Hi, we need our own solar panel cleaning robot for the rooftop crews. Renting costs too much and people shouldn't be walking on modules. It's radio-controlled, drives on the glass and scrubs with a nominal 600 mm brush and mains water. Figure on 50 a year for our own depots. Parts and labour should stay under €5,500 each, and I don't want money sunk in tooling we'll never earn back.

Roofs go up to 20 degrees and the glass will be wet. I want 25 m/min, three hours on a charge, and no more than 25 kPa mean pressure on the glass. It has to pass over module clamps standing 15 mm high, even with worn running gear. The roof can be as little as 75 mm below the glass, and the robot must notice that edge and stop before it goes over. It must also stop if the radio drops out, and have a stop switch on the machine. Water comes at up to 4 bar through a 12.5 mm garden hose with the usual quick coupling. About 2 kg of hose hangs from the robot, and it mustn't get wrapped up when the robot turns. Electronics to IP65.

Two people carry it, so 35 kg at most. It goes through an 850 mm roof door and into a van bay 1,250 mm long and 450 mm high with the hose gear still on. Crews will hoist it by a rope on one grip whatever we tell them, so a grip has to take twice the robot's weight. Our workshop has lathes, mills, saws, welding, printers and a paint booth. Nearby we have firms for castings, sheet metal, moulding, forging, gears, springs, rubber, powder printing, anodising and circuit boards.

# The design

## What wet glass at 20 degrees asks

I plan for a 30 kg robot plus 2 kg of hose. Climbing takes 32 × 9.81 × sin 20° = 107 N. If two brushes each rest on the glass with 20 N, the tracks keep about 255 N of normal load, so the tread needs a friction of 107 / 255 = 0.42.

## Layout

| Choice | Taken | Rejected, and why |
|---|---|---|
| Running gear | Two rubber-faced toothed belts, 50 wide, 180 on the glass | Four 50 mm wheels with patches about 10 long: 314 N / 2,000 mm² = 157 kPa, against 25 allowed |
| Brushes | One head at each end | One 4.5 kg head, 372 mm out, shifts the centre of gravity 66 mm. The slope adds about 36 and the hose 38, which passes the belt's 90 mm half length |
| Brush drive | Right-angle gearmotor at the brush's end | A straight one, over 110 mm long, makes the robot wider than the 850 mm door |
| Head lift | Actuator that only pulls; the head floats | A rigid link can press with 400 × 68 / 210 = 130 N, which asks about 5.4 N m of a 3 N m brush drive |
| Covers | Printed | One €20,000 mould adds €400 to each of the first year's robots |

Track module and head are each one design, used twice by turning it half round. The battery lies low between the track motors. The tray, plates and covers run 20 mm above the glass, or 17 with 3 mm of tread worn away.

## Axes: needed and given

| Axis | Needs | Has |
|---|---|---|
| Track | 107 N / 2 × 35.7 mm = 1.9 N m; 3.8 if one track does all the work | 6 N m rated, 10 peak |
| Brush | 20 N × 0.5 × 83 mm = 0.8 N m | 2 N m rated, 3 peak |
| Head lift | 4.5 kg × 9.81 × 0.21 m = 9.3 N m | 400 N × 68 mm = 27 N m |
| Hose swivel | 2 kg at 0.6 m = 12 N m | two 6002 bearings 27 apart, 440 N each against 2,850 static |

**Tracks.** A 100 W, 32:1 gearmotor turns a 28-tooth pulley at 125 rpm: 125 × 224 mm = 28 m/min. The shaft has a bearing on each side of the pulley; the outer one floats in its seat, so tightening the shaft screw cannot load the pair endwise. Three acetal rollers back the belt between the pulleys. Power-off brakes are meant to hold the robot on the slope, which asks 1.9 N m at each pulley; their torque has yet to be specified.

**Lifts.** The rod's pin lies in a 12 mm slot of the lever. At work it stands in mid-slot, which lets the brush follow the glass 18 mm up and down. A spring pulls 136 N on a 38 mm arm, 5.2 N m, and leaves about 20 N on the bristles. The 16 mm lift shaft sees 190 MPa at the actuator's 500 N peak plus the spring; it is 7075-T6, which yields near 500.

**Brush drive.** At 2 N m the motor takes 77 W and delivers 56, so 21 W must leave as heat. An aluminium bracket leads it to the beam, and the housing is vented.

**Spray.** Each head has five 80 degree nozzles. From about 113 mm up, each fan covers 190 mm, so fans at 108 and 132 pitch overlap.

**Edges.** Four ultrasonic sensors stand 360 mm ahead of the belts' contact and 33 outside them. Over the float they see glass at 103 to 154 mm and a roof 75 lower at 178 or more, so they switch at 165. Downhill at a friction of 0.5, stopping takes about 170 mm plus 50 for reaction. Stopping within the 360 needs about 0.47, but the controller slows at the rate for 0.5, and the tread must hold that without slipping.

**Grips.** Twice the 35 kg limit is 690 N. A rope in the middle of a 110 mm span puts 690 × 110 / 4 / 98 mm³ = 194 MPa in the 10 mm aluminium core, against 240.

## Materials and processes at 50 a year

| Pieces | Material | Process and what it asks |
|---|---|---|
| Shells, covers, pedestal, swivel head and lid, end plates, gussets, bridge | ASA | Filament printing; layers laid along the load, metal sleeves under the main screws |
| Drive housing, pipe bracket, nozzle clamps | PA12 | Powder printing; epoxy coat where they carry water |
| Deck, tray, bulkheads, side plates, hood, motor brackets | aluminium 5052 | Laser and folding; side-plate seats milled |
| Outer track plates | aluminium 6061 | Laser, then seats milled in one set-up |
| Bars, beams, spray pipes, hose arm | aluminium 6061 | Sawn stock, drilled in jigs |
| Pulleys, idlers, bearing cups, swivel housing | aluminium 6061 | Turned; teeth milled |
| Lift shafts; levers; arms | 7075; 6061; 6061 | Sawn; milled; laser-cut |
| Shafts, axles, stubs, spindle | stainless 303 | Turned |
| Tension forks; lift springs | stainless 304 | Laser and folded; coiled |
| Rollers, brush plugs, swivel gland | acetal | Turned |
| Flaps; gaskets and pads | EPDM; foam | Cut from sheet |
| Two circuit boards | FR4 | Made to order, varnished |

Bought complete: gearmotors, drivers, actuators, belts, tufted rollers, LiFePO4 pack, valve, sensors, receiver, isolator and fittings.

## Keeping water and wiring apart

The centre bay holds the valve and drains. Boards sit outboard of two bulkheads, under gasketed covers, with the side shells as rain hoods. Leads pass through membrane plates. One trunk lead per head ends in an M12 plug, with 125 mm free for the lift. Water runs from the coupling through the arm, swivel and valve to an 8 mm tube for each head.

The isolator cuts every rail that feeds a load. Loss of radio shuts the valve and slows the tracks by at most 0.64 m/s², as at an edge; once they rest, it drops the drive relay, which sets the brakes.

## Assembly and service

Build the two track modules, join them with cross bars, and add the tray with the battery. Then comes the deck with actuators, bulkheads and swivel, followed by lift frames, covers, heads and hose arm.

- **Fuse:** two screws free a side shell and six the board cover.
- **Brush:** two screws free the bearing cap; the brush swings down 8 degrees and pulls off its drive.
- **Belt:** it slides off with its wheels once the track cover and outer plate are removed.
- **Battery:** it comes out with the tray, after four screws. That is slow, so it is normally charged in place.

## Check against the brief

| Target | Verdict |
|---|---|
| 600 mm brush | Met as a nominal size: the 596 core and two 3 mm plug flanges make 602; the bristles cover 584 of it |
| 20° on wet glass | Missed, as it can tip with the hose arm downhill; drive torque met, the brakes' yet to be specified; grip of 0.42, and 0.5 for edge stops, to be tested |
| 25 m/min | Met, 28 |
| 3 h | To be tested; 512 Wh at about 125 W gives 4 h |
| 25 kPa mean | Met, 314 N / 14,700 mm² = 21; peaks under the wheels to be tested |
| 15 mm clamps | Met between the belts, 17 under the chassis with worn tread; bristles and rubber flaps hang lower and bend. A belt climbing a clamp is to be tested |
| Edge with a 75 mm drop | Missed, as the stop can tip the robot; sensing to be tested, as only 11 and 13 mm lie either side of the switching point |
| Stop switch, radio loss | Switch fitted, but its stop and the one on radio loss can tip the robot downhill until the belts reach further; stop on radio loss to be tested |
| 4 bar, garden coupling | Coupling met; leak test due |
| 2 kg hose, no wrapping | Bearings met, 440 N against 2,850, and the swivel turns endlessly; creep of the printed swivel head under 12 N m in the sun is to be worked out; how the hose trails is to be tested |
| IP65 electronics | To be tested; bay and tray are meant to get wet |
| 35 kg | Estimated at 30; to be weighed |
| 850 mm door | Met, 736 with the arm swung lengthwise |
| 1,250 × 450 mm bay | The model fits, about 1,130 × 383; to be checked with the longer chassis, over 1,160, and the safety line's eye on top |
| Twice the weight on one grip | Core met; printed shell and the bought handles on the deck to be tested |
| 50 a year | No moulds or dies to buy; shop hours to be planned |
| €5,500 | Not costed; parts and labour must be added up before release; repeated modules, prints and bought drives serve it |

The main weak spot is tipping. With the hose arm pointing downhill and both heads raised, the centre of gravity moves about 80 of the available 90 mm. If only the uphill brush is down, its 20 N shifts the load on the belts about 30 mm further, past their end. An edge stop does the same, as the downhill brush hangs in the air, and braking at a friction of 0.5 adds about 10. Better grip would add more, so at an edge the controller slows the tracks by at most (0.5 × 255 - 107) / 32 = 0.64 m/s², sets their brakes only at rest, and starts back uphill no harder. The belts must reach further than 80 + 30 + 10 = 120 mm, by a margin to be worked out, which must also cover the stop switch, as that sets the brakes at speed, and at a cost in weight; chassis and heads must move out with them, as the track motors' housings have only 16 mm to the low cross bars. This needs a slope test.

If the tread slips, nothing keeps the robot on the roof: it needs a turning eye above the hose arm, on the swivel's axis and held by its spindle, for a safety line from an anchor above, and a test that they catch a slide. The pull of a catch, and what it asks of the spindle, its bearings and the swivel plate, have yet to be worked out.

The model that follows has neither the longer belts and chassis, nor the eye, nor the controller's limit on slowing yet, and must not be released without them.

design.py (build123d, millimetres) builds the pieces and their assembly, and ends with product, the parts list, where each made piece names the folder of its shop programs. Part 1 of 4:

FILE: design.py
"""Tracked solar panel cleaning robot with two 600 mm brush heads.

x runs along the brushes, the front is -y, the glass is z = 0. The right track and the front head are
laid out here; the left track and the rear head are the same modules turned half round about z.
"""
from collections import namedtuple
from math import acos, cos, degrees, pi, radians, sin

from build123d import *


X, Y, Z = Vector(1, 0, 0), Vector(0, 1, 0), Vector(0, 0, 1)
BOTH = (1, -1)
G14 = 13.157  # G1/4 pipe thread, ISO 228
R18 = 9.728  # R1/8 in Rp1/8 pipe thread, ISO 7
PITCH = {3: 0.5, 4: 0.7, 5: 0.8, 6: 1.0, R18: 0.907, G14: 1.337}
CORE = {3: 2.5, 4: 3.3, 5: 4.2, 6: 5.0, G14: 11.8}
CLEAR = {3: 3.4, 4: 4.5, 5: 5.5, 6: 6.6}
CLINCH_HOLE, CLINCH_D = {4: 5.4, 5: 6.4}, {4: 7.9, 5: 8.7}
WASHER = (4.3, 9, 0.8)  # ISO 7089, M4
STANDOFF_HOLE, STANDOFF_L = 4.2, 8
BEARING_D, BEARING_OD, BEARING_W, RACE_D = 15, 32, 9, 20.4  # 6002-2RS, stainless
SEAT_R, TIGHT_SEAT_R = 15.993, 15.99  # 32 M7; and 32 N7 in seats that grow warm, for bearings with C3 play
SHOULDER_D = 27  # a housing's shoulder touches the outer ring only
FLANGE_D, FLANGE_PCD = 52, 43  # motor and swivel housings

# A machined hole: kind is "drill", "tap" or "ream"; a blind one ends in the drill's point.
Bore = namedtuple("Bore", "at along d depth kind blind", defaults=("drill", False))
# A bent sheet: from the start of its underside, flat lengths and (angle, inside radius) in turn.
Fold = namedtuple("Fold", "t start runs")


def circle_points(d, count, first=45):
    return [(d / 2 * cos(radians(first + 360 * k / count)), d / 2 * sin(radians(first + 360 * k / count))) for k in range(count)]


# ---- Chassis
HALF_W, HALF_L = 222, 146
DECK_Z = 112
FLOOR_Z = 20  # nothing but the belts lies lower, so that with 3 of tread worn away it still passes over a module clamp 15 high
DECK_T, TRAY_T, SIDE_T = 3, 2, 6
BAR, LOW_BAR = 16, 12  # square cross bars
BAR_Y, LOW_BAR_Y = HALF_L - TRAY_T - BAR / 2, HALF_L - TRAY_T - LOW_BAR / 2
TOP_BAR_Z, LOW_BAR_Z = DECK_Z - DECK_T - BAR / 2, 34
DECK_SCREW_X, DECK_PIN_X, TRAY_SCREW_X = 166, 199, 100
DECK_WINDOW, SIDE_WINDOW = (94, 68, 64, 108), (68, 80, 100, 20)  # centre and size; under the side shells and the track covers
HANDLE_X, HANDLE_PITCH = 203, 120
BATTERY, BATTERY_PLAY = (300, 128, 70), 1
PAD, PAD_Y, PAD_T, PAD_FITTED = (11, 48), 36, 3, 2  # foam between the battery and its holders
DRAIN_D, TRAY_NOTCH = 14, 52  # the tray's drains lie under the handles' screws, and its notches round the roller axles' screws
CENTRE_SCREW_X = 42  # the centre covers' lower screws
HOLDER_STUD = (12, 45)  # from the battery's end, and from its middle
ENTRY_Y, ENTRY_PITCH, ENTRY_SLOT = 80, 14, (86, 14)  # six-way cable entry plates
DECK_ENTRY_X, WALL_ENTRY_Z = 27, 140
TRAY_H = DECK_Z - DECK_T - FLOOR_Z
TRAY = Fold(TRAY_T, Plane((0, -HALF_L, TRAY_H), x_dir=-Z, z_dir=Y), [TRAY_H - 4, (90, 2), 2 * HALF_L - 8, (90, 2), TRAY_H - 4])
BAR_ENDS = [Bore((s * HALF_W, 0, 0), -s * X, 6, 13, "tap", True) for s in BOTH]
TOP_BAR_BORES = [*BAR_ENDS, *(Bore((s * DECK_SCREW_X, 0, BAR / 2), -Z, 5, BAR, "tap") for s in BOTH),
                 *(Bore((s * CENTRE_SCREW_X, 0, BAR / 2), -Z, 9, BAR) for s in BOTH), Bore((DECK_PIN_X, 0, BAR / 2), -Z, 4, BAR, "ream")]
LOW_BAR_BORES = [*BAR_ENDS, *(Bore((s * TRAY_SCREW_X, -LOW_BAR / 2, 0), Y, 5, LOW_BAR, "tap") for s in BOTH)]

# ---- Track: HTD 8M-584-50 belt on 28-tooth pulleys
TEETH, BELT_TEETH, BELT_PITCH, BELT_W = 28, 73, 8, 50
PITCH_R, PITCH_LINE = TEETH * BELT_PITCH / (2 * pi), 0.686
PULLEY_R = PITCH_R - PITCH_LINE
GAP_DEPTH, GAP_ROOT_R, GAP_TIP_R, GAP_FLANK = 3.6, 2.63, 1.02, 7  # the pulleys' tooth gap, H8M of ISO 13050
TOOTH_H, TOOTH_R, TOOTH_ROOT_R = 3.38, 2.59, 0.76  # the belt's tooth
TREAD_GROOVES, TREAD_GROOVE, TREAD_WEAR = 36, 3, 3
BELT_TIP_R, RIB_R, RIB_W = PULLEY_R - TOOTH_H, 28, 6
GUIDE_R, GUIDE_W = 27, 8
AXLE_Y, AXLE_Z = (BELT_TEETH - TEETH) * BELT_PITCH / 4, 45.5
SIDE_X, SPAN, OUTER_T = HALF_W + SIDE_T, 60, 12
TRACK_X, OUTER_X = SIDE_X + SPAN / 2, SIDE_X + SPAN
ROLLER_D, ROLLER_PITCH, ROLLER_AXLE_D = 26, 37, 10
ROLLER_YS = [k * ROLLER_PITCH - 30 for k in range(3)]  # the jack's nut and head lie over the gaps between them
ROLLER_Z = AXLE_Z - BELT_TIP_R + ROLLER_D / 2
AXLE_SEAT, AXLE_SPIGOT, LOCATING_PLAY = 8, 5, 0.03  # the roller axles dowel the outer plate to the side plate
POST, POSTS = 14, [(-15, AXLE_Z), (45, 59)]
TENSION_TRAVEL, GUIDE_SLOT, JACK_L = 8, 10.5, 70  # the idler is clamped from outside; its inner screw's head slides in the side plate
FORK_W, FORK_H, FORK_RISE, FORK_BACK = SPAN - 0.5, 38, 4, 42
FORK = Fold(3, Plane((-FORK_W / 2, -14, 0), x_dir=Y, z_dir=X), [50, (90, 3), FORK_W - 12, (90, 3), 50])
IDLER_X = OUTER_X - FORK_W / 2
MOTOR_X, MOTOR_D, SPIGOT_D, INNER_BEARING_X = 187, 42, 33, 211
KEY, KEY_L = 5, 30
OUTER_BEARING_X = OUTER_X + OUTER_T - BEARING_W
COVER_X, PANEL_X, COVER_WALL, SKIRT_Z = 307, 315, 3, 40
COVER_SIDE, COVER_EDGE = [(141, FLOOR_Z, 10), (149, 32, 20), (143, 69, 40), (85, 119, 60)], 5
PANEL_FOOT = [(137, FLOOR_Z + 2, 12), (135, 56, 40), (78, 109, 40)]
PANEL_FACE = [(131, FLOOR_Z + 4, 10), (129, 53, 35), (74, 103, 35)]
COVER_SCREWS = [(s * 65, 62) for s in BOTH]
AXLE_SEATS = [(y, ROLLER_Z) for y in ROLLER_YS]
SIDE_SCREWS = [*AXLE_SEATS, *POSTS]
MOTOR_SCREWS = [(AXLE_Y + a, AXLE_Z + b) for a, b in circle_points(FLANGE_PCD, 4)]
BAR_SCREWS = [*((y, TOP_BAR_Z) for y in (-BAR_Y, 0, BAR_Y)), *((s * LOW_BAR_Y, LOW_BAR_Z) for s in BOTH)]
OUTER_PLATE = [(114, FLOOR_Z, 20), (114, 72, 20)]
JACK_WINDOW = (12, 63, 38, 48, 6)  # a notch for the spanner: centre, size and corner radius
OUTER_SEAT, OUTER_SEAT_R = BEARING_W + 0.5, 16.006  # 32 H7: the outer bearing floats
POST_BORES = [*(Bore((0, 0, s * SPAN / 2), -s * Z, 5, 12, "tap", True) for s in BOTH), Bore((POST / 2, 0, 0), -X, 6, POST, "tap")]

# Turned pieces: half sections as (radius, z), from the outside round to the bore.
HOUSING_L, HOUSING_FLAT, SPIGOT_R = HALF_W - MOTOR_X, AXLE_Z - FLOOR_Z - TRAY_T - 0.5, (SPIGOT_D - LOCATING_PLAY) / 2
MOTOR_HOUSING = dict(
    outside=[(25.5, 0), (FLANGE_D / 2, 0.5), (FLANGE_D / 2, HOUSING_L), (SPIGOT_R, HOUSING_L), (SPIGOT_R, HOUSING_L + 5.5), (16, HOUSING_L + 6)],
    inside=[(16.5, 0), (16, 0.5), (16, 22), (SEAT_R, 23), (SEAT_R, 33), (12.5, 33), (12.5, 35), (14, 35), (14, 40.5), (14.5, HOUSING_L + 6)])
MOTOR_HOUSING_BORES = [Bore((a, b, 0), Z, CLEAR[4], HOUSING_L) for a, b in circle_points(FLANGE_PCD, 4)]
SHAFT_END = OUTER_BEARING_X + BEARING_W - INNER_BEARING_X - 0.2
DRIVE_SHAFT = dict(outside=[(10.5, -21), (11, -20.5), (11, -1), (10, -1), (10, 0), (BEARING_D / 2, 0), (BEARING_D / 2, SHAFT_END - 0.5), (7, SHAFT_END)])
DRIVE_SHAFT_ENDS = [Bore((0, 0, -21), Z, 12.03, 15, "ream", True), Bore((0, 0, SHAFT_END), -Z, 6, 14, "tap", True)]
MOTOR_KEY, COUPLING_SLOT = 4, (-16, 18, 11, 6)  # the open keyway for the motor's key: middle, length, top and depth
KEYWAY_Z, KEYWAY_DEPTH = TRACK_X - INNER_BEARING_X, 3
SLEEVE_L, SPACER_L = TRACK_X - BELT_W / 2 - INNER_BEARING_X - BEARING_W, (FORK_W - BELT_W) / 2 - FORK.t
SEAL_SLEEVE = dict(outside=[(9.5, 0), (10, 0.5), (10, SLEEVE_L - 0.5), (9.5, SLEEVE_L)], inside=[(7.515, 0), (7.515, SLEEVE_L)])
SPACER = dict(outside=[(9.5, 0), (9.5, SPACER_L)], inside=[(7.515, 0), (7.515, SPACER_L)])
RIM = [(PULLEY_R - 0.5, -BELT_W / 2), (PULLEY_R, 0.5 - BELT_W / 2), (PULLEY_R, BELT_W / 2 - 0.5), (PULLEY_R - 0.5, BELT_W / 2)]
GUIDE = [(GUIDE_R, -GUIDE_W / 2, GUIDE_W / 2)]
PULLEY_SPACER_L = OUTER_BEARING_X - TRACK_X - BELT_W / 2
PULLEY_SPACER = dict(outside=[(9.5, 0), (9.5, PULLEY_SPACER_L)], inside=[(7.515, 0), (7.515, PULLEY_SPACER_L)])
PULLEY = dict(outside=RIM, grooves=GUIDE, inside=[(7.51, -BELT_W / 2), (7.51, BELT_W / 2)])
PULLEY_KEYWAY = 9.8  # 5 x 5 key, DIN 6885
PULLEY_BORES = [Bore((a, b, BELT_W / 2), -Z, 10, BELT_W) for a, b in circle_points(37, 6, 30)]  # lightening holes
# The idler's second bearing is pressed in as far as the spacer between the inner rings, and stops short of its shoulder.
SEAT_Z, IDLER_FLOAT = BELT_W / 2 - BEARING_W, 0.3
IDLER = dict(outside=RIM, grooves=GUIDE, inside=[(16.5, -BELT_W / 2), (TIGHT_SEAT_R, 0.5 - BELT_W / 2), (TIGHT_SEAT_R, -SEAT_Z), (14, -SEAT_Z), (14, SEAT_Z - IDLER_FLOAT),
                                                 (TIGHT_SEAT_R, SEAT_Z - IDLER_FLOAT), (TIGHT_SEAT_R, BELT_W / 2 - 0.5), (16.5, BELT_W / 2)])
IDLER_BORES = [Bore((a, b, BELT_W / 2), -Z, 7, BELT_W) for a, b in circle_points(44, 10, 0)]  # lightening holes
IDLER_SPACER = dict(outside=[(9.5, -SEAT_Z), (9.5, SEAT_Z)], inside=[(7.515, -SEAT_Z), (7.515, SEAT_Z)])
IDLER_STACK = FORK_W - 2 * FORK.t
IDLER_AXLE_L = IDLER_STACK - 0.3  # shorter than its rings, so that the fork clamps them
IDLER_AXLE = dict(outside=[(7, 0), (BEARING_D / 2, 0.5), (BEARING_D / 2, IDLER_AXLE_L - 0.5), (7, IDLER_AXLE_L)])
IDLER_AXLE_ENDS = [Bore((0, 0, 0), Z, 6, 14, "tap", True), Bore((0, 0, IDLER_AXLE_L), -Z, 6, 14, "tap", True)]
ROLLER_L = SPAN - 1
ROLLER = dict(outside=[(8, -ROLLER_L / 2), (8, -BELT_W / 2), (ROLLER_D / 2, -BELT_W / 2), (ROLLER_D / 2, BELT_W / 2), (8, BELT_W / 2), (8, ROLLER_L / 2)],
              grooves=[(8.5, -GUIDE_W / 2, GUIDE_W / 2)], inside=[(5.1, -ROLLER_L / 2), (5.1, ROLLER_L / 2)])
AXLE_NOSE = [(AXLE_SEAT / 2 - 0.5, -AXLE_SPIGOT), ((AXLE_SEAT - LOCATING_PLAY) / 2, 0.5 - AXLE_SPIGOT), ((AXLE_SEAT - LOCATING_PLAY) / 2, 0), (ROLLER_AXLE_D / 2, 0)]
ROLLER_AXLE = dict(outside=[*AXLE_NOSE, *((r, SPAN - z) for r, z in reversed(AXLE_NOSE))])
ROLLER_AXLE_ENDS = [Bore((0, 0, -AXLE_SPIGOT), Z, 5, 17, "tap", True), Bore((0, 0, SPAN + AXLE_SPIGOT), -Z, 5, 17, "tap", True)]

# ---- Head lift
PIVOT_Y, PIVOT_Z, LIFT_SHAFT_D, HUB_R = -162, 100, 16, 13
HUB_BORE, LIFT_RANGE = 16.03, (-5, 20)
LEVER_L, LEVER_LEAN, EYE_R, PIN_D, PIN_PLAY = 70, 13, 9, 6, 0.08
LEVER_WAY = Vector(0, -sin(radians(LEVER_LEAN)), cos(radians(LEVER_LEAN)))
LEVER_EYE = (LEVER_L * LEVER_WAY.Y, LEVER_L * LEVER_WAY.Z)
LEVER_W, LEVER_GAP, LEVER_ROOT = 33, 21, 22
# The rod only pulls: its pin lies in a slot. At work it stands on its outer limit switch, in the slot's middle, and the head floats 18 up and down.
FLOAT, FLOAT_SLOT, FLOAT_WAY = 12, PIN_D + 0.1, X.cross(LEVER_WAY)
ARM_X, ARM_T = 147, 10
ACTUATOR_Y, ACTUATOR_Z = -19, PIVOT_Z + LEVER_EYE[1]  # the rear eye
ACTUATOR_L = ACTUATOR_Y - PIVOT_Y - LEVER_EYE[0]
STROKE = (-24.3, 5.9)
# A spring under the actuator pulls with 136 N and carries 5.2 of the head's 9.4 N m, which leaves 20 N on the bristles.
# It is wound open, so it has no initial tension; its lengths are inside the hooks, which bear on the far sides of the pins
SPRING_WIRE, SPRING_D, SPRING_COILS, SPRING_FREE, SPRING_ARM = 2.8, 19, 30, 126, 40
SPRING_ROOT, SPRING_TIP = Vector(0, ACTUATOR_Y, 130), Vector(0, PIVOT_Y, PIVOT_Z) + LEVER_WAY * SPRING_ARM
SPRING_WAY, SPRING_L = (SPRING_TIP - SPRING_ROOT).normalized(), (SPRING_TIP - SPRING_ROOT).length + PIN_D - PIN_PLAY
SPRING_TRIMS = [(SPRING_ROOT.Y + s * 5, SPRING_ROOT.Z + 8) for s in BOTH]  # two more holes for its pin give 4 N less or more on the bristles
STAND = Fold(3, Plane((21, 0, 0), x_dir=-X, z_dir=Z), [15, (90, 3), 60])
STAND_X, STAND_SCREW = LEVER_W / 2 - STAND.t, (14.5, 22)
LIFT_SHAFT_END = HALF_W - 1.4
# The lever's pin lies across the actuator's pull, on the shaft's neutral axis.
LIFT_SHAFT_BORES = [*(Bore((s * LIFT_SHAFT_END, 0, 0), -s * X, 6, 13, "tap", True) for s in BOTH),
                    *(Bore((s * ARM_X, 0, LIFT_SHAFT_D / 2), -Z, 5, LIFT_SHAFT_D) for s in BOTH), Bore(LEVER_WAY * -LIFT_SHAFT_D / 2, LEVER_WAY, 5, LIFT_SHAFT_D)]
LEVER_BORES = [Bore((0, -HUB_R, 0), Y, 5, HUB_R + LEVER_ROOT)]
BUSH_SEAT, BUSH_SEATS = 10, [(s * PIVOT_Y, PIVOT_Z) for s in BOTH]

# ---- Brush head: sizes from the brush's axis, the chassis lying toward +y
BRUSH_Y, BRUSH_Z, BRUSH_D = -372, 83, 166
TUFT_ROWS, TUFT_PITCH, TUFTS = 49, 12, 36
CORE_D, CORE_BORE, CORE_END, CROSS_PIN_X = 50, 44, 298, 282
PLATE_X, PLATE_T, PLATE_FLANGE, ARCH_R = 313, 15, 10, 98
PLATE_LOW, PLATE_HIGH, PLATE_WING, PLATE_EDGE, PLATE_BLEND, PIPE_BOSS_D = -42, 64, 30, 3, 8, 30
BEAM_Y, BEAM_T, BEAM_H = 95, 6, 90
IDLE_SCREWS, DRIVE_SCREWS, PLATE_SLEEVE = [(297, 27), (297, -26)], [(290, 27), (303, 27), (297, -26)], 8  # end plates to the beam, through metal sleeves
BEAM_SCREWS = [*IDLE_SCREWS, *((-x, z) for x, z in DRIVE_SCREWS)]
# An edge sensor looks down from each end plate's nose, 33 outside the belt and 360 ahead of it; its lead lies in a groove
SENSOR, SENSOR_AT, SENSOR_SUNK, SENSOR_EYE_Y = (10, 27, 14), (-70.5, 52), 8, -8
# Over the head's float the glass lies 103 to 154 from its eye, and a roof 75 under the glass 178 or more: it is taught to switch between the two
SENSOR_SWITCH = 165
SENSOR_HOLES, SENSOR_LEAD_D, LEAD_GROOVE, LEAD_Z = [(-1.5, 3), (9.5, 3)], 3, 6, -5
LEAD_WAY = [(SENSOR_AT[0] + SENSOR[1] / 2, SENSOR_AT[1]), (-48, SENSOR_AT[1]), (-25, 33), (25, 33), (63, LEAD_Z), (BEAM_Y + 4, LEAD_Z)]
SPLITTER, SPLITTER_Z, SPLITTER_SCREW_XS = (60, 18, 32), -13, (-4, 20)  # the head's leads plug in here, on the beam's back
TRUNK_X, SMALL_PLUG, LARGE_PLUG = -20, (10, 25, 7), (15, 30, -8)  # M8 and M12: diameter, length and height over the splitter's middle
# The trunk lead arches behind the bridge, with 125 free between gland and plug for the head's whole lift: a point of the arch, and its way there
TRUNK_ARCH, TRUNK_WAY = (-29, 129, 69), (0.3, -1, -0.35)
HOOD_R, HOOD_T, HOOD_BACK, HOOD_FRONT, HOOD_GROOVE = 90, 1.5, 57, 20, 3
HOOD_RISE = (HOOD_R * cos(radians(HOOD_BACK)) - BEAM_H / 2 - (2 + HOOD_T) * (1 - cos(radians(HOOD_BACK)))) / sin(radians(HOOD_BACK))
HOOD_FLANGE = BEAM_Y - (HOOD_R + 2 + HOOD_T) * sin(radians(HOOD_BACK)) - HOOD_RISE * cos(radians(HOOD_BACK))
HOOD = Fold(HOOD_T, Plane((0, BEAM_Y, BEAM_H / 2), x_dir=-Y, z_dir=Z), [HOOD_FLANGE, (HOOD_BACK, 2), HOOD_RISE, (-HOOD_BACK - HOOD_FRONT, HOOD_R), 2, (-40, 2), 7])
HOOD_SCREW_X, HOOD_SCREW_WAY = 26, Vector(0, -sin(radians(12)), cos(radians(12)))
HOOD_BORES = [Bore(HOOD_SCREW_WAY * (HOOD_R + HOOD_T) + X * s * HOOD_SCREW_X, -HOOD_SCREW_WAY, CLEAR[3], HOOD_T + 0.1) for s in BOTH]
PIPE_Y, PIPE_Z, PIPE_D, PIPE_WALL, PIPE_SOCKET = -90, 71, 20, 1.5, 10
PIPE_END = PLATE_X + PIPE_SOCKET - 2.3
PIPE_LOCK_X, PIPE_LOCK_WAY = PLATE_X + 4, Vector(0, -cos(radians(20)), -sin(radians(20)))  # a set screw's dog clocks the pipe and ties the plates
PLUG_PIN, PLUG_GROOVE, PLUG_L = 5, 13, 17  # from the pipe's end: a pin, outside the seal, holds the plug against the water
# The pipe's ends are bored after drilling. The O-ring passes the cross holes loose, in a wider mouth, and a cone leads it onto its seat
MOUTH_R, MOUTH_L, PLUG_SEAT_R, PLUG_GROOVE_R = 9.1, 8, 8.65, 7.45
PIPE_MOUTH = [(MOUTH_R, 0), (MOUTH_R, MOUTH_L), (PLUG_SEAT_R, MOUTH_L + 1.5), (PLUG_SEAT_R, PLUG_L + 1), (PIPE_D / 2 - PIPE_WALL, PLUG_L + 2)]
SPRAY_PIPE = dict(outside=[(PIPE_D / 2, -PIPE_END), (PIPE_D / 2, PIPE_END)], inside=[*((r, z - PIPE_END) for r, z in PIPE_MOUTH), *((r, PIPE_END - z) for r, z in reversed(PIPE_MOUTH))])
NOZZLE_XS, NOZZLE_TILT, PORT_D = (-240, -132, 0, 132, 240), -9, 5
PORT_SEAL, PORT_RECESS = (14, 8, 2.5), (15, PORT_D, 2)  # outside, bore and thickness: the washer is squeezed by 20% and fills 82% of its recess
DOG_WAY = PIPE_LOCK_WAY.rotate(Axis.X, -NOZZLE_TILT)
PIPE_BORES = [*(Bore((x, 0, -PIPE_D / 2), Z, PORT_D, 4) for x in NOZZLE_XS), Bore((0, 0, PIPE_D / 2), -Z, PORT_D, 4),
              *(Bore((s * (PIPE_END - PLUG_PIN), 0, PIPE_D / 2), -Z, 3.2, PIPE_D + 1) for s in BOTH), *(Bore(X * s * PIPE_LOCK_X + DOG_WAY * PIPE_D / 2, -DOG_WAY, 2.8, 3) for s in BOTH)]
PORT_INSERT = (12, 9)
CLAMP_L, CLAMP_SCREW_Y, CLAMP_H, NOZZLE_Z, FEED_Z = 43, 14.5, 12, -27, 29
PLUG_STEP_R, PLUG_R = MOUTH_R - 0.05, PLUG_SEAT_R - 0.03
PIPE_PLUG = dict(outside=[(9.75, -2), (9.75, 0), (PLUG_STEP_R, 0), (PLUG_STEP_R, 1.5), (PLUG_R, 2), (PLUG_R, PLUG_L - 0.5), (PLUG_R - 0.5, PLUG_L)],
                 grooves=[(PLUG_GROOVE_R, PLUG_GROOVE - 1, PLUG_GROOVE + 1)])
PIPE_PLUG_BORES = [Bore((PLUG_R, 0, PLUG_PIN), -X, 3, 2 * PLUG_R)]
GUSSET_W, GUSSET_SCREWS = 42, [(s * 13, z) for s in BOTH for z in (30, -10)]
GUSSET_BOLTS, GUSSET_LEAD, KEYHOLE = [(22, -16), (42, -9)], (7, -23), (9, 5)
BOLT_HOLE, GUSSET_SLEEVE, GLUE_GAP = 6.1, 12, 0.3  # the bolts clamp the arm between metal sleeves, bonded with epoxy on a two-pin jig
ARM_HOLES = [(BRUSH_Y + BEAM_Y + y - PIVOT_Y, BRUSH_Z + z - PIVOT_Z) for y, z in GUSSET_BOLTS]
ARM_BORES = [*(Bore((y, z, ARM_T), -Z, BOLT_HOLE, ARM_T) for y, z in ARM_HOLES), Bore((0, 0, ARM_T), -Z, HUB_BORE, ARM_T, "ream"),
             Bore((0, HUB_R, ARM_T / 2), -Y, 5, 2 * HUB_R + 2)]
BRIDGE_W, BRIDGE_H, BRIDGE_T, BRIDGE_BAR, BRIDGE_EDGE = 146, 88, 14, 20, 3
BRIDGE_SCREWS = [(s * (BRIDGE_W - BRIDGE_BAR) / 2, z) for s in BOTH for z in (10, 32)]
FLAP_L, FLAP_T, FLAP_H, FLAP_Z = 562, 2, 46, -38
STRIP_H, STRIP_T = 14, 2
FLAP_SCREW_XS = [s * x for s in BOTH for x in (82, 246, 273)]
# The brush motor is bolted through its cup to a bracket, which takes its weight and heat to the beam
BRACKET_R, BRACKET_FOOT, BRACKET_SCREWS = 36, 21, [(298, s * 14) for s in BOTH]
BRACKET = Fold(3, Plane((0, -BRACKET_R, 0), x_dir=Y, z_dir=X), [BRACKET_R + BEAM_Y - BEAM_T - 6, (90, 3), 18])
BEAM_BORES = [*(Bore((x, 0, z), -Y, 5, BEAM_T, "tap") for x, z in BEAM_SCREWS), *(Bore((-x, 0, z), -Y, 5, BEAM_T, "tap") for x, z in BRACKET_SCREWS),
              *(Bore((s * ARM_X + x, 0, z), -Y, CLEAR[5], BEAM_T) for s in BOTH for x, z in GUSSET_SCREWS),
              *(Bore((x, 0, z), -Y, CLEAR[5], BEAM_T) for x, z in BRIDGE_SCREWS), *(Bore((x, 0, FLAP_Z), -Y, 4, BEAM_T, "tap") for x in FLAP_SCREW_XS),
              *(Bore((x, 0, SPLITTER_Z), -Y, 4, BEAM_T, "tap") for x in SPLITTER_SCREW_XS)]
CUP_D, CUP_DEPTH, CUP_FLANGE, CUP_FLANGE_D, CUP_SPIGOT, CUP_SCREWS = 38, 8, 4, 56, 36, circle_points(47, 3, 90)
CUP_LIP = [(10.5, -CUP_FLANGE), (10.5, -2), (SHOULDER_D / 2, -2), (SHOULDER_D / 2, -1)]
BEARING_CUP = dict(outside=[(CUP_FLANGE_D / 2 - 0.5, -CUP_FLANGE), (CUP_FLANGE_D / 2, 0.5 - CUP_FLANGE), (CUP_FLANGE_D / 2, -1), (CUP_D / 2, -1), (CUP_D / 2, CUP_DEPTH - 0.5), (CUP_D / 2 - 0.5, CUP_DEPTH)],
                   inside=[*CUP_LIP, (SEAT_R, -1), (SEAT_R, CUP_DEPTH - 0.5), (16.5, CUP_DEPTH)])
MOTOR_CUP = dict(outside=[(CUP_SPIGOT / 2 - 0.5, -CUP_FLANGE), (CUP_SPIGOT / 2, 0.5 - CUP_FLANGE), (CUP_SPIGOT / 2, 0), (CUP_FLANGE_D / 2, 0), (CUP_FLANGE_D / 2, PLATE_T - 0.5), (CUP_FLANGE_D / 2 - 0.5, PLATE_T)],
                 inside=[*CUP_LIP, (TIGHT_SEAT_R, -1), (TIGHT_SEAT_R, PLATE_T - 0.5), (16.5, PLATE_T)])  # one bore takes the bearing and the gearbox's pilot
# A ring between the pilot and the bearing's outer ring keeps the bearing on its shoulder, with 0.1 of play
PILOT_L = 2
CUP_SPACER_L = PLATE_T - PILOT_L - CUP_DEPTH - 0.1
CUP_SPACER = dict(outside=[(15.95, 0), (15.95, CUP_SPACER_L)], inside=[(SHOULDER_D / 2, 0), (SHOULDER_D / 2, CUP_SPACER_L)])
MOTOR_CUP_BORES = [Bore((a, b, 0), Z, CLEAR[4], PLATE_T) for a, b in CUP_SCREWS]
# The cap clamps the idle end's cup. With it off, the brush swings down at the idle end and pulls off its drive stub; a spare comes with its plugs, stub and cup.
CAP_W, CAP_T, CAP_GAP, CAP_SCREW_Y, CAP_SEAT, BRUSH_SWING = 64, 11, 0.5, 26, 18, 8
JOURNAL_X, DRIVE_PIN_X, DRIVE_PIN_L, SLOT_W, SLOT_DEPTH, PLUG_FLANGE = PLATE_X + CUP_DEPTH - BEARING_W, 295, 40, 4.1, 9, 3
JOURNAL = [(BEARING_D / 2, -0.2), (BEARING_D / 2, BEARING_W - 0.5), (7, BEARING_W)]
BRUSH_STUB = dict(outside=[(9.5, -40), (9.97, -39.5), (9.97, -0.2), *JOURNAL])
STUB_BORES = [Bore((10, 0, CROSS_PIN_X - JOURNAL_X), -X, 4, 20)]
CROWN_Z, BRUSH_SHAFT_D = DRIVE_PIN_X - JOURNAL_X, 10  # the brush rocks on a narrow crown, and a cross pin drives it
DRIVE_STUB = dict(outside=[(8, CROWN_Z - 6), (9.9, CROWN_Z - 1), (9.9, -0.2), *JOURNAL], grooves=[(8.5, CROWN_Z + 1, CROWN_Z + 8)],
                  inside=[(BRUSH_SHAFT_D / 2 + 0.015, CROWN_Z - 6), (BRUSH_SHAFT_D / 2 + 0.015, BEARING_W)])
DRIVE_STUB_BORES = [Bore((10, 0, CROWN_Z), -X, 4, 20)]
BRUSH_PLUG = dict(outside=[(21, -26), (21.95, -25), (21.95, 0), (CORE_D / 2, 0), (CORE_D / 2, PLUG_FLANGE)], inside=[(10, -26), (10, PLUG_FLANGE)])
PLUG_BORES = [Bore((22, 0, CROSS_PIN_X - CORE_END), -X, 4, 44)]
CAN_D, CAN_X, CAN_Z, CAN_YS = 42, 14.5, 7, (29, 101)  # the brush motor's can, out from the drive plate, in which it has a trough
CASE_X, CASE_END, CASE_TOP, CASE_LOW, CASE_WALL, CASE_SWELL, CASE_RETURN, CASE_BEVEL = 368, 131, 33, -20, 2.5, 46, 17, 6
CASE_SCREWS, CASE_LEAD, GROMMET_HOLE = [(10, 40), (83, 39), (95, 39), (70, -26)], (118, -5), 16
CASE_VENTS, CASE_OUTLETS = [*range(-14, 19, 8), *range(62, 100, 8)], (12, 18, 24)  # air enters underneath and leaves high in the inner wall

# ---- Box: heights from the deck
BOX_W, BOX_H, SEAM_X, SEAM, BOX_EDGE = 150, 184, 61, 0.5, 6
SHELL_WALL, CENTRE_WALL = 3, 4
EAR_Y, EAR_T, EAR_BLEND, EAR_R, GRIP_X, GRIP_Z, GRIP_D = 60, 10, 8, 8, 121, 23, 14
# An aluminium core is bonded through each grab bar and its ears. Twice the robot's weight on one bar puts 120 MPa in it by hand, 190 by a rope, against 240
GRIP_CORE_D = 10
# Beside each ear a well leads down to a screw, which ties the shell to the deck through a metal sleeve; two pegs in the swivel plate take the pull to the side
WELL_X, WELL_Y, WELL_D, WELL_RIB, WELL_SLIT, SHELL_FOOT = 140, 41, 12.4, 17, 6, 10
PEG_X, PEG_D, PEG_L, PEG_LUG = 69, 10, 6.5, 20
RIB_W_BOX, RIB_OUT, RIB_H, PORT_W, PORT_H = 62, 18, 140, 48, 72
SWITCH_Z, SWITCH_HOLE = 154, 30.5
GLAND_X, WATER_X, FITTING_Z = -42, 45, 34
CENTRE_SCREWS = [(a * CENTRE_SCREW_X, b * BAR_Y) for a in BOTH for b in BOTH]
COVER_POST, COVER_POST_H, FRONT_SCREW_Z = 12, 21, 15
COVER_POST_BORES = [Bore((0, 0, 0), Z, 4, 8, "tap", True), Bore((0, -COVER_POST / 2, FRONT_SCREW_Z), Y, 4, COVER_POST, "tap")]
ROOF_SCREW_Y, ROOF_NOTCH = 105, 38
PEDESTAL, COLLAR, COLLAR_BORE = (120, 114, 34), (57, 8), 53
PEDESTAL_GAP, PEDESTAL_SUNK = 0.5, 5  # its legs stand on the swivel housing's foot, and the covers slide under it; its screws are sunk beside the collar
WALL_X, WALL_L, WALL_TOP = 56, 141, 172  # bulkheads between the wet bay and the side shells
BULKHEAD = Fold(2, Plane((-18, 0, 0), x_dir=X, z_dir=Z), [16, (90, 2), WALL_TOP - 8, (90, 2), 18])
FOOT_SCREW_X, FOOT_SCREW_YS, TAB_SCREW = -11, (-108, -36, 36, 108), (-12, 30)
# A gasketed cover on each bulkhead keeps boards, fuses and plugs dry. The shell lifts off it, and its screws face outward, over the deck and through the handle
TUB_Z, TUB_DEPTH, TUB_WALL, TUB_FLANGE, LEAD_X = 86, 65, 2, 6, 116
MIDDLE_SCREWS = [(24, 161), (0, 24)]
TUB_SCREWS = [*((s * 134, z) for s in BOTH for z in (26, 146)), *MIDDLE_SCREWS]
GASKET, GASKET_W, GASKET_T, GASKET_LAND, GASKET_CLEAR = (260, 153), 4, 3, 2, 4.5  # it dips inside the middle screws
BREATHER_AT, BREATHER_HOLE = (24, 52), 8
BOARD, BOARD_AT, BOARD_T = (120, 90), (-60, 105), 1.6
BOARD_HOLES = [(a * (BOARD[0] / 2 - 5), b * (BOARD[1] / 2 - 5)) for a in BOTH for b in BOTH]
DRIVER_AT, DRIVER_HOLES = (80, 104), [(a * 26, b * 43) for a in BOTH for b in BOTH]
BOARD_SCREWS = [(BOARD_AT[0] + a, BOARD_AT[1] + b) for a, b in BOARD_HOLES]
DRIVER_SCREWS = [(DRIVER_AT[0] + a, DRIVER_AT[1] + b) for a, b in DRIVER_HOLES]
# Sockets on the boards, from the board's middle
CONTROL_SOCKETS = {"front sensors": (-35.5, -33), "front lift": (-15, -33), "link": (12, -33), "left driver": (37, -33),
                   "rear sensors": (-35.5, 33), "rear lift": (-15, 33), "valve": (2, 33), "receiver": (18, 33), "right driver": (37, 33)}
FUSE_AT = (42, -7.5)
POWER_SOCKETS = {"battery": (42, -28), "left driver": (-24, -30), "right driver": (-40, -30), "rear brush": (-40, 22), "front brush": (-9, 22), "link": (38, 34)}

# ---- Hose swivel: heights from the top of its plate
SWIVEL_T = 4
SWIVEL_Z = DECK_Z + WALL_TOP + SWIVEL_T
PEDESTAL_Z = DECK_Z + BOX_H + PEDESTAL_GAP
# The housing's foot is screwed to the plate, metal on metal: the hose and a pull of 50 N at the arm's tip put 360 N on a screw.
# The gland hangs on the housing's hub by screws of its own, which bear only the water's 45 N
MAST_FOOT_D, MAST_FOOT_H, MAST_PCD = 75, PEDESTAL_Z - SWIVEL_Z, 65
MAST_SCREWS, PEDESTAL_SCREWS, GLAND_SCREWS = circle_points(MAST_PCD, 4, 22.5), circle_points(MAST_PCD, 4), circle_points(FLANGE_PCD, 4)
NECK_D, NECK_H, HEAD_SEAT, NECK_SPIGOT = 42, 36, 50, 36
SWIVEL_HOUSING = dict(
    outside=[(17.5, -6), (17.97, -5.5), (17.97, -SWIVEL_T), (25.5, -SWIVEL_T), (FLANGE_D / 2, 0.5 - SWIVEL_T), (FLANGE_D / 2, 0), (MAST_FOOT_D / 2, 0), (MAST_FOOT_D / 2, MAST_FOOT_H),
             (FLANGE_D / 2, MAST_FOOT_H), (FLANGE_D / 2, 12), (NECK_D / 2, 17), (NECK_D / 2, NECK_H - 0.5), (NECK_D / 2 - 0.5, NECK_H)],
    inside=[(16.5, -6), (SEAT_R, -5.5), (SEAT_R, BEARING_W), (14, BEARING_W), (14, NECK_H - BEARING_W), (SEAT_R, NECK_H - BEARING_W), (SEAT_R, NECK_H - 0.5), (16.5, NECK_H)])
SWIVEL_HOUSING_BORES = [*(Bore((a, b, -SWIVEL_T), Z, 4, 10, "tap", True) for a, b in GLAND_SCREWS),
                        *(Bore((a, b, 0), Z, d, MAST_FOOT_H, "tap") for d, points in ((5, MAST_SCREWS), (4, PEDESTAL_SCREWS)) for a, b in points)]
CLIP_GROOVE, CLIP_Z = 14.3, -SPACER_L - 1.1  # circlip 15 x 1, DIN 471
# Push-in elbow G1/4 for 12 mm tube: its body, the tube's axis over the seat, the collet's reach and the tube's depth in it
ELBOW_D, ELBOW_H, ELBOW_REACH, TUBE_DEPTH = 20, 23, 29, 21
HEAD_SCREWS, HEAD_KEYHOLE = [p for p in circle_points(34, 6, 30) if p[0] > -1], (ELBOW_REACH + 2, ELBOW_D + 1.5)  # the head drops over the elbow, which is tightened first
# The elbow's port and its tap drill end inside the collar, so the journal keeps its full wall at the shoulder
SPINDLE_FLANGE, SPINDLE_FLANGE_T, SPINDLE_PORT = 44, 6, 9.5
SPINDLE = dict(outside=[(5.2, -19), (5.97, -17), (5.97, -7), (7, -7), (BEARING_D / 2, -6.5), (BEARING_D / 2, NECK_H), (10, NECK_H), (10, HEAD_SEAT - SPINDLE_FLANGE_T),
                        (SPINDLE_FLANGE / 2, HEAD_SEAT - SPINDLE_FLANGE_T), (SPINDLE_FLANGE / 2, HEAD_SEAT - 0.5), (SPINDLE_FLANGE / 2 - 0.5, HEAD_SEAT)],
               grooves=[(CLIP_GROOVE / 2, CLIP_Z, -SPACER_L)], inside=[(4, -19), (4, HEAD_SEAT)])
SPINDLE_ENDS = [Bore((0, 0, HEAD_SEAT), -Z, G14, SPINDLE_PORT, "tap", True)]
SPINDLE_BORES = [Bore((a, b, HEAD_SEAT), -Z, 4, SPINDLE_FLANGE_T, "tap") for a, b in HEAD_SCREWS]
GLAND_END, GLAND_FLANGE, ORING_Z = -31, -11, -13.5
SWIVEL_GLAND = dict(outside=[(12.5, GLAND_END), (13, GLAND_END + 0.5), (13, GLAND_FLANGE), (FLANGE_D / 2, GLAND_FLANGE), (FLANGE_D / 2, -SWIVEL_T)],
                    inside=[(5.9, GLAND_END), (5.9, -20), (6.02, -20), (6.02, -9.5), (6.8, -8), (NECK_SPIGOT / 2, -8), (NECK_SPIGOT / 2, -SWIVEL_T)], inner_grooves=[(7.6, ORING_Z - 1.3, ORING_Z + 1.35)])
GLAND_ENDS = [Bore((0, 0, GLAND_END), Z, G14, 10, "tap")]
GLAND_BORES = [Bore((a, b, -SWIVEL_T), -Z, CLEAR[4], -SWIVEL_T - GLAND_FLANGE) for a, b in GLAND_SCREWS]
VALVE_Y, VALVE_INLET, VALVE_SCREW_X, VALVE_PORT = 76, 27, 10, (33, 20, -18)  # 20 of free tube lie between elbow and inlet
HEAD_R, HEAD_NOSE, HEAD_LOW, HEAD_H, LID_T = 35, 80, 3, 40, 5
HEAD_HUB, HEAD_FLOOR, HEAD_ROOM = 50, 10, 52  # its hub reaches down into the collar
LID_SCREW_XS, ARM_LOCK_X = (-71, 30.5), -55
ARM_TURN, HOSE_ARM_D, HOSE_ARM_WALL, HOSE_ARM_ROOT, HOSE_ARM_TIP = 20, 16, 1.5, 38, 490
HOSE_ARM_BORES = [Bore((HOSE_ARM_D / 2, 0, -ARM_LOCK_X - HOSE_ARM_ROOT), -X, 3.7, 3)]  # for the lock screw's dog
DROOP, DROOP_R, DROOP_RUN = 30, 50, 26
COUPLING_Z, COUPLING_L, COUPLING_NUT_L, COUPLING_D = 25, 63, 24, 34  # along the hose, from the end of the arm's tube


# ---------------------------------------------------------------- features used by many pieces
def seat(at, toward, across=None):
    """A place whose z axis points toward that side."""
    return Plane(at, x_dir=across, z_dir=toward).location


def outline(corners, plane=Plane.XY):
    """A closed sketch through (x, y) or (x, y, corner radius)."""
    with BuildSketch() as sketch:
        with BuildLine():
            Polyline([c[:2] for c in corners], close=True)
        make_face()
        for c in corners:
            if len(c) > 2:
                fillet(sketch.vertices().sort_by_distance(c[:2])[0], c[2])
    face = sketch.sketch.face()
    return plane * (face if face.normal_at().Z > 0 else -face)


def symmetric(half):
    """The corners of an outline whose right half is given."""
    return [*half, *((-c[0], *c[1:]) for c in reversed(half))]


def link_outline(a, ra, b, rb):
    """Two circles and the tangents between them."""
    along = (Vector(b) - Vector(a)).normalized()
    lean = (ra - rb) / (Vector(b) - Vector(a)).length
    sides = [along * lean + Z.cross(along) * s * (1 - lean * lean) ** 0.5 for s in BOTH]
    with BuildSketch() as sketch:
        with BuildLine():
            ThreePointArc(Vector(a) + sides[0] * ra, Vector(a) - along * ra, Vector(a) + sides[1] * ra)
            Line(Vector(a) + sides[1] * ra, Vector(b) + sides[1] * rb)
            ThreePointArc(Vector(b) + sides[1] * rb, Vector(b) + along * rb, Vector(b) + sides[0] * rb)
            Line(Vector(b) + sides[0] * rb, Vector(a) + sides[0] * ra)
        make_face()
    return sketch.sketch


def half_section(outside, inside=None, grooves=(), inner_grooves=()):
    """The half section of a turned piece, to be revolved about z."""
    bore = inside or [(0, outside[0][1]), (0, outside[-1][1])]
    with BuildSketch(Plane.XZ) as sketch:
        add(outline([*outside, *reversed(bore)]))
        for r, z0, z1 in grooves:
            add(outline([(r, z0), (100, z0), (100, z1), (r, z1)]), mode=Mode.SUBTRACT)
        for r, z0, z1 in inner_grooves:
            add(outline([(0, z0), (r, z0), (r, z1), (0, z1)]), mode=Mode.SUBTRACT)
    return sketch.sketch


def fold_stations(fold):
    """The frame of a bent sheet's underside at the start of each run, and at its end."""
    frames = [fold.start.location]
    for run in fold.runs:
        if isinstance(run, tuple):
            centre = run[1] + fold.t if run[0] > 0 else -run[1]
            frames.append(frames[-1] * Pos(0, 0, centre) * Rot(0, -run[0], 0) * Pos(0, 0, -centre))
        else:
            frames.append(frames[-1] * Pos(run, 0, 0))
    return frames


def fold_section(fold):
    """The cross section of a bent sheet."""
    frames, edges = fold_stations(fold), []
    for side in (0, fold.t):
        for k, run in enumerate(fold.runs):
            a, b = ((frame * Pos(0, 0, side)).position for frame in frames[k:k + 2])
            if isinstance(run, tuple):
                edges.append(Edge.make_tangent_arc(a, Plane(frames[k]).x_dir, b))
            else:
                edges.append(Edge.make_line(a, b))
    edges += [Edge.make_line(frame.position, (frame * Pos(0, 0, fold.t)).position) for frame in (frames[0], frames[-1])]
    return Face(Wire(edges))


def block(xs, ys, zs, mode=Mode.ADD):
    with Locations(tuple(sum(v) / 2 for v in (xs, ys, zs))):
        Box(*(abs(v[1] - v[0]) for v in (xs, ys, zs)), mode=mode)


def rod(at, along, d, length, mode=Mode.ADD):
    with Locations(seat(at, along)):
        Cylinder(d / 2, length, align=(Align.CENTER, Align.CENTER, Align.MIN), mode=mode)


def hole(at, along, d, depth):
    rod(at, along, d, depth, Mode.SUBTRACT)


def hexagon(z, across_flats, height, mode=Mode.ADD):
    corners = circle_points(across_flats / cos(pi / 6), 6, 0)
    extrude(outline(corners, Plane.XY.offset(z)), height, mode=mode)


def insert_hole(at, along, d, length):
    """For a heat-set insert, with room under it for the screw's tip."""
    hole(at, along, d + 1, length + 1.5)


def drilling(bore):
    """The drill's diameter and its depth at full diameter."""
    d = {"tap": CORE.get(bore.d), "ream": round(bore.d - 0.2, 1) if bore.d <= 13 else round(bore.d) - 0.5, "drill": bore.d}[bore.kind]
    return d, bore.depth + bore.blind * {"tap": 2.5 * PITCH.get(bore.d, 0), "ream": 1, "drill": 0}[bore.kind]

def machine(bores):
    for bore in bores:
        hole(bore.at, bore.along, bore.d, bore.depth)
        if bore.blind:
            d, depth = drilling(bore)
            hole(bore.at, bore.along, d, depth)
            with Locations(seat(Vector(bore.at) + bore.along * depth, bore.along)):
                Cone(d / 2, 0, 0.3 * d, align=(Align.CENTER, Align.CENTER, Align.MIN), mode=Mode.SUBTRACT)


# ---------------------------------------------------------------- chassis
def make_side_plate():
    with BuildPart() as plate:
        with BuildSketch():
            ear = -PIVOT_Y + 14
            nose = [(112, FLOOR_Z), (HALF_L + 2, FLOOR_Z + 6, 6)]
            add(outline(symmetric([*nose, (HALF_L + 2, PIVOT_Z - 28, 8), (ear, PIVOT_Z - 10, 10), (ear, DECK_Z + 2, 10)])))
            for points, d in ((BAR_SCREWS, CLEAR[6]), (POSTS, CLEAR[5]), (MOTOR_SCREWS, CLEAR[4]), (AXLE_SEATS, AXLE_SEAT), (BUSH_SEATS, BUSH_SEAT), ([(AXLE_Y, AXLE_Z)], SPIGOT_D)):
                with Locations(points):
                    Circle(d / 2, mode=Mode.SUBTRACT)
            with Locations((-AXLE_Y, AXLE_Z)):
                SlotCenterToCenter(TENSION_TRAVEL, GUIDE_SLOT, mode=Mode.SUBTRACT)
            with Locations([(s * SIDE_WINDOW[0], SIDE_WINDOW[1]) for s in BOTH]):
                RectangleRounded(*SIDE_WINDOW[2:], 8, mode=Mode.SUBTRACT)
        extrude(amount=SIDE_T)
    return plate.part


def cross_bar(size, bores):
    with BuildPart() as bar:
        Box(2 * HALF_W, size, size)
        machine(bores)
    return bar.part


def make_top_bar():
    return cross_bar(BAR, TOP_BAR_BORES)


def make_low_bar():
    return cross_bar(LOW_BAR, LOW_BAR_BORES)


def make_tray():
    with BuildPart() as tray:
        extrude(fold_section(TRAY), HALF_W - 0.3, both=True)
        for s in BOTH:
            hole((s * TRAY_SCREW_X, -HALF_L, LOW_BAR_Z - FLOOR_Z), Y, 6, 2 * HALF_L)
            block((s * (HALF_W - 4), s * HALF_W), (-TRAY_NOTCH, TRAY_NOTCH), (0, TRAY_T), Mode.SUBTRACT)
            for e in BOTH:
                hole((s * (BATTERY[0] / 2 + HOLDER_STUD[0]), e * HOLDER_STUD[1], 0), Z, 4, TRAY_T)
                hole((s * HANDLE_X, e * HANDLE_PITCH / 2, 0), Z, DRAIN_D, TRAY_T)
    return tray.part


def make_deck():
    with BuildPart() as deck:
        with BuildSketch():
            RectangleRounded(2 * HALF_W - 0.6, 2 * HALF_L, 2)
            for s in BOTH:
                with Locations([(s * DECK_SCREW_X, y) for y in (-BAR_Y, 0, BAR_Y)] + [(s * (WALL_X + FOOT_SCREW_X), y) for y in FOOT_SCREW_YS]
                               + [(s * (STAND_X + STAND_SCREW[0]), e * STAND_SCREW[1]) for e in BOTH]):
                    Circle(CLEAR[5] / 2, mode=Mode.SUBTRACT)
                with Locations([(s * HANDLE_X, e * HANDLE_PITCH / 2) for e in BOTH]):
                    Circle(CLEAR[6] / 2, mode=Mode.SUBTRACT)
                with Locations([(s * WELL_X, e * WELL_Y) for e in BOTH]):
                    Circle(CLINCH_HOLE[5] / 2, mode=Mode.SUBTRACT)
                with Locations((s * DECK_PIN_X, -s * BAR_Y)):
                    Circle(2.15, mode=Mode.SUBTRACT)
                with Locations([(s * DECK_ENTRY_X, e * ENTRY_Y) for e in BOTH]):
                    RectangleRounded(*ENTRY_SLOT, 3, rotation=90, mode=Mode.SUBTRACT)
                with Locations([(s * DECK_WINDOW[0], e * DECK_WINDOW[1]) for e in BOTH]):
                    RectangleRounded(*DECK_WINDOW[2:], 12, mode=Mode.SUBTRACT)
            with Locations(CENTRE_SCREWS):
                Circle(CLEAR[4] / 2, mode=Mode.SUBTRACT)
        extrude(amount=DECK_T)
    return deck.part


def make_battery_holder():
    width, height = BATTERY[1] / 2, BATTERY[2] + PAD_FITTED
    with BuildPart() as holder:
        block((-14, 4), (-width - 3.5, width + 3.5), (0, height + 3))
        block((4, 20), (-width + 10, width - 10), (0, 5))
        for y in (-28, 24):
            extrude(outline([(4, 5), (20, 5), (4, 50)], Plane.XZ.offset(-y - 4)), 4)
        block((-14, BATTERY_PLAY), (-width - BATTERY_PLAY, width + BATTERY_PLAY), (0, height), Mode.SUBTRACT)
        block((-14, 4), (-BAR / 2 - 1, BAR / 2 + 1), (BATTERY[2], height + 3), Mode.SUBTRACT)  # for the middle bar
        for s in BOTH:
            hole((HOLDER_STUD[0], s * HOLDER_STUD[1], 0), Z, CLEAR[4], 5)
    return holder.part


def make_battery_pad():
    with BuildPart() as pad:
        with BuildSketch():
            RectangleRounded(*PAD, 2)
        extrude(amount=PAD_T)
    return pad.part


# ---------------------------------------------------------------- track
def make_outer_plate():
    with BuildPart() as plate:
        with BuildSketch():
            add(outline(symmetric(OUTER_PLATE)))
            with Locations(JACK_WINDOW[:2]):
                RectangleRounded(*JACK_WINDOW[2:], mode=Mode.SUBTRACT)
            with Locations((-AXLE_Y, AXLE_Z)):
                SlotCenterToCenter(TENSION_TRAVEL, CLEAR[6], mode=Mode.SUBTRACT)
            with Locations(POSTS):
                Circle(CLEAR[5] / 2, mode=Mode.SUBTRACT)
            with Locations(AXLE_SEATS):
                Circle(AXLE_SEAT / 2, mode=Mode.SUBTRACT)
            with Locations(COVER_SCREWS):
                Circle(2.5, mode=Mode.SUBTRACT)
            with Locations((AXLE_Y, AXLE_Z)):
                Circle(SHOULDER_D / 2, mode=Mode.SUBTRACT)
        extrude(amount=OUTER_T)
        hole((AXLE_Y, AXLE_Z, OUTER_T), -Z, 2 * OUTER_SEAT_R, OUTER_SEAT)
        chamfer(plate.edges().filter_by(GeomType.CIRCLE).filter_by(lambda e: abs(e.radius - OUTER_SEAT_R) < 0.01).sort_by(Axis.Z)[-1], 0.5)
    return plate.part


def turned(section, bores=()):
    with BuildPart() as piece:
        revolve(half_section(**section), Axis.Z)
        machine(bores)
    return piece.part


def make_motor_housing():
    with BuildPart() as housing:
        revolve(half_section(**MOTOR_HOUSING), Axis.Z)
        block((-FLANGE_D, FLANGE_D), (-FLANGE_D, -HOUSING_FLAT), (0, HOUSING_L), Mode.SUBTRACT)  # clears the tray
        machine(MOTOR_HOUSING_BORES)
    return housing.part


def make_drive_shaft():
    with BuildPart() as shaft:
        revolve(half_section(**DRIVE_SHAFT), Axis.Z)
        machine(DRIVE_SHAFT_ENDS)
        middle, length, top, depth = COUPLING_SLOT
        with BuildSketch(Plane((top, 0, middle), x_dir=Z, z_dir=X)):
            SlotOverall(length, MOTOR_KEY)
        extrude(amount=-depth, mode=Mode.SUBTRACT)
        with BuildSketch(Plane((BEARING_D / 2 - KEYWAY_DEPTH, 0, KEYWAY_Z), x_dir=Z, z_dir=X)):
            SlotOverall(KEY_L, KEY)
        extrude(amount=KEY, mode=Mode.SUBTRACT)
    return shaft.part


def make_seal_sleeve():
    return turned(SEAL_SLEEVE)


def make_spacer_ring():
    return turned(SPACER)


def make_pulley_spacer():
    return turned(PULLEY_SPACER)


def gap_flank(inset=0):
    """The right half of the tooth gap on the y axis, or a line so far inside it: the centres of the root and tip arcs, the flank's two ends, and the tip arc's end."""
    normal, upward = X.rotate(Axis.Z, -GAP_FLANK), Y.rotate(Axis.Z, -GAP_FLANK)
    root = Y * (PULLEY_R - GAP_DEPTH + GAP_ROOT_R)
    across = root.dot(normal) + GAP_ROOT_R + GAP_TIP_R
    tip = normal * across + upward * ((PULLEY_R - GAP_TIP_R) ** 2 - across ** 2) ** 0.5
    return root, tip, root + normal * (GAP_ROOT_R - inset), tip - normal * (GAP_TIP_R + inset), tip + tip.normalized() * (GAP_TIP_R + inset)


def tooth_gaps():
    root, _, foot, shoulder, crest = gap_flank()
    with BuildSketch() as gap:
        with BuildLine():
            flank = Line(foot, shoulder)
            TangentArc(shoulder, crest, tangent=flank % 1)
            Polyline(crest, crest + Y * 2, (0, crest.Y + 2))
            mirror(about=Plane.YZ)
            ThreePointArc(foot, root - Y * GAP_ROOT_R, (-foot.X, foot.Y))
        make_face()
    with BuildSketch() as gaps:
        with PolarLocations(0, TEETH):
            add(gap.sketch)
    return gaps.sketch


def make_drive_pulley():
    with BuildPart() as pulley:
        revolve(half_section(**PULLEY), Axis.Z)
        extrude(tooth_gaps(), BELT_W / 2, both=True, mode=Mode.SUBTRACT)
        block((0, PULLEY_KEYWAY), (-KEY / 2, KEY / 2), (-BELT_W, BELT_W), Mode.SUBTRACT)
        machine(PULLEY_BORES)
    return pulley.part


def make_idler():
    with BuildPart() as idler:
        revolve(half_section(**IDLER), Axis.Z)
        extrude(tooth_gaps(), BELT_W / 2, both=True, mode=Mode.SUBTRACT)
        machine(IDLER_BORES)
    return idler.part


def make_idler_spacer():
    return turned(IDLER_SPACER)


def make_idler_axle():
    return turned(IDLER_AXLE, IDLER_AXLE_ENDS)


def make_roller():
    return turned(ROLLER)


def make_roller_axle():
    return turned(ROLLER_AXLE, ROLLER_AXLE_ENDS)


def make_post():
    with BuildPart() as post:
        Box(POST, POST, SPAN)
        machine(POST_BORES)
    return post.part


def make_tension_fork():
    with BuildPart() as fork:
        extrude(fold_section(FORK), FORK_H / 2, both=True)
        fillet(fork.edges().filter_by(Axis.X).group_by(Axis.Y)[0], 8)
        hole((-FORK_W / 2, 0, -FORK_RISE), X, CLEAR[6], FORK_W)
    return fork.part


def make_track_cover():
    """x along the track, y up, z outward from the side plate."""
    width, panel = COVER_X - SIDE_X, PANEL_X - SIDE_X
    boss = SPAN + OUTER_T
    with BuildPart() as cover:
        side = outline(symmetric(COVER_SIDE))
        extrude(side, width)
        fillet(cover.edges().group_by(Axis.Z)[-1], COVER_EDGE)
        extrude(outline(symmetric(PANEL_FOOT), Plane.XY.offset(width)), -COVER_WALL)
        loft([outline(symmetric(PANEL_FOOT), Plane.XY.offset(width)), outline(symmetric(PANEL_FACE), Plane.XY.offset(panel))])
        extrude(Face(side.outer_wire().offset_2d(-COVER_WALL)), width - COVER_WALL, dir=Z, mode=Mode.SUBTRACT)
        extrude(Face(outline(symmetric(PANEL_FACE)).outer_wire().offset_2d(-COVER_WALL)), panel - COVER_WALL, dir=Z, mode=Mode.SUBTRACT)
        block((-160, 160), (0, SKIRT_Z), (0, width - COVER_WALL - 0.5), Mode.SUBTRACT)
        block((-58, 58), (DECK_Z + 2.5, COVER_SIDE[-1][1] - 1), (0, COVER_WALL))  # closes the gap over the side plate
        for y, z in COVER_SCREWS:
            rod((y, z, boss), Z, 16, panel - boss - 1)
            hole((y, z, boss), Z, CLEAR[5], panel)
            hole((y, z, panel), -Z, 9.5, 7)
    return cover.part


# ---------------------------------------------------------------- head lift
def make_lift_shaft():
    with BuildPart() as shaft:
        rod((-LIFT_SHAFT_END, 0, 0), X, LIFT_SHAFT_D, 2 * LIFT_SHAFT_END)
        machine(LIFT_SHAFT_BORES)
    return shaft.part


def float_slot(width):
    with BuildSketch() as slot:
        with Locations((-FLOAT / 2, LEVER_L)):
            SlotCenterToCenter(FLOAT, width)
    return slot.sketch


def lever_outline():
    with BuildSketch() as sketch:
        for x in (0, -FLOAT):
            add(link_outline((0, 0), HUB_R, (x, LEVER_L), EYE_R))
        add(float_slot(2 * EYE_R))
    return sketch.sketch


def make_lift_lever():
    with BuildPart() as lever:
        extrude(lever_outline(), LEVER_W / 2, both=True)
        block((-FLOAT - HUB_R, HUB_R), (LEVER_ROOT, LEVER_L + EYE_R), (-LEVER_GAP / 2, LEVER_GAP / 2), Mode.SUBTRACT)
        extrude(float_slot(FLOAT_SLOT), LEVER_W / 2, both=True, mode=Mode.SUBTRACT)
        hole((0, 0, -LEVER_W / 2), Z, HUB_BORE, LEVER_W)
        hole((0, SPRING_ARM, -LEVER_W / 2), Z, PIN_D, LEVER_W)
        machine(LEVER_BORES)
    return lever.part


def make_lift_spring():
    with BuildPart() as spring:
        rod((0, 0, 0), Z, SPRING_D, SPRING_L)
        hole((0, 0, 0), Z, SPRING_D - 2 * SPRING_WIRE, SPRING_L)
    return spring.part


def make_lift_arm():
    with BuildPart() as arm:
        extrude(link_outline((0, 0), HUB_R, ARM_HOLES[0], 9.5), ARM_T, dir=Z)
        machine(ARM_BORES)
    return arm.part


def make_actuator_stand():
    with BuildPart() as stand:
        extrude(fold_section(STAND), 31, both=True)
        fillet(stand.edges().filter_by(Axis.X).group_by(Axis.Z)[-1], 8)
        for s in BOTH:
            for y, z in ((ACTUATOR_Y, ACTUATOR_Z), (SPRING_ROOT.Y, SPRING_ROOT.Z), *SPRING_TRIMS):
                hole((0, s * y, z - DECK_Z), X, PIN_D + 0.2, STAND.t)
            hole((STAND_SCREW[0], s * STAND_SCREW[1], 0), Z, CLINCH_HOLE[5], STAND.t)
    return stand.part


# ---------------------------------------------------------------- brush head
def make_beam():
    with BuildPart() as beam:
        block((-PLATE_X, PLATE_X), (-BEAM_T, 0), (-BEAM_H / 2, BEAM_H / 2))
        machine(BEAM_BORES)
    return beam.part


def make_hood():
    with BuildPart() as hood:
        extrude(fold_section(HOOD), PLATE_X + HOOD_GROOVE - 0.3, both=True)
        machine(HOOD_BORES)
    return hood.part
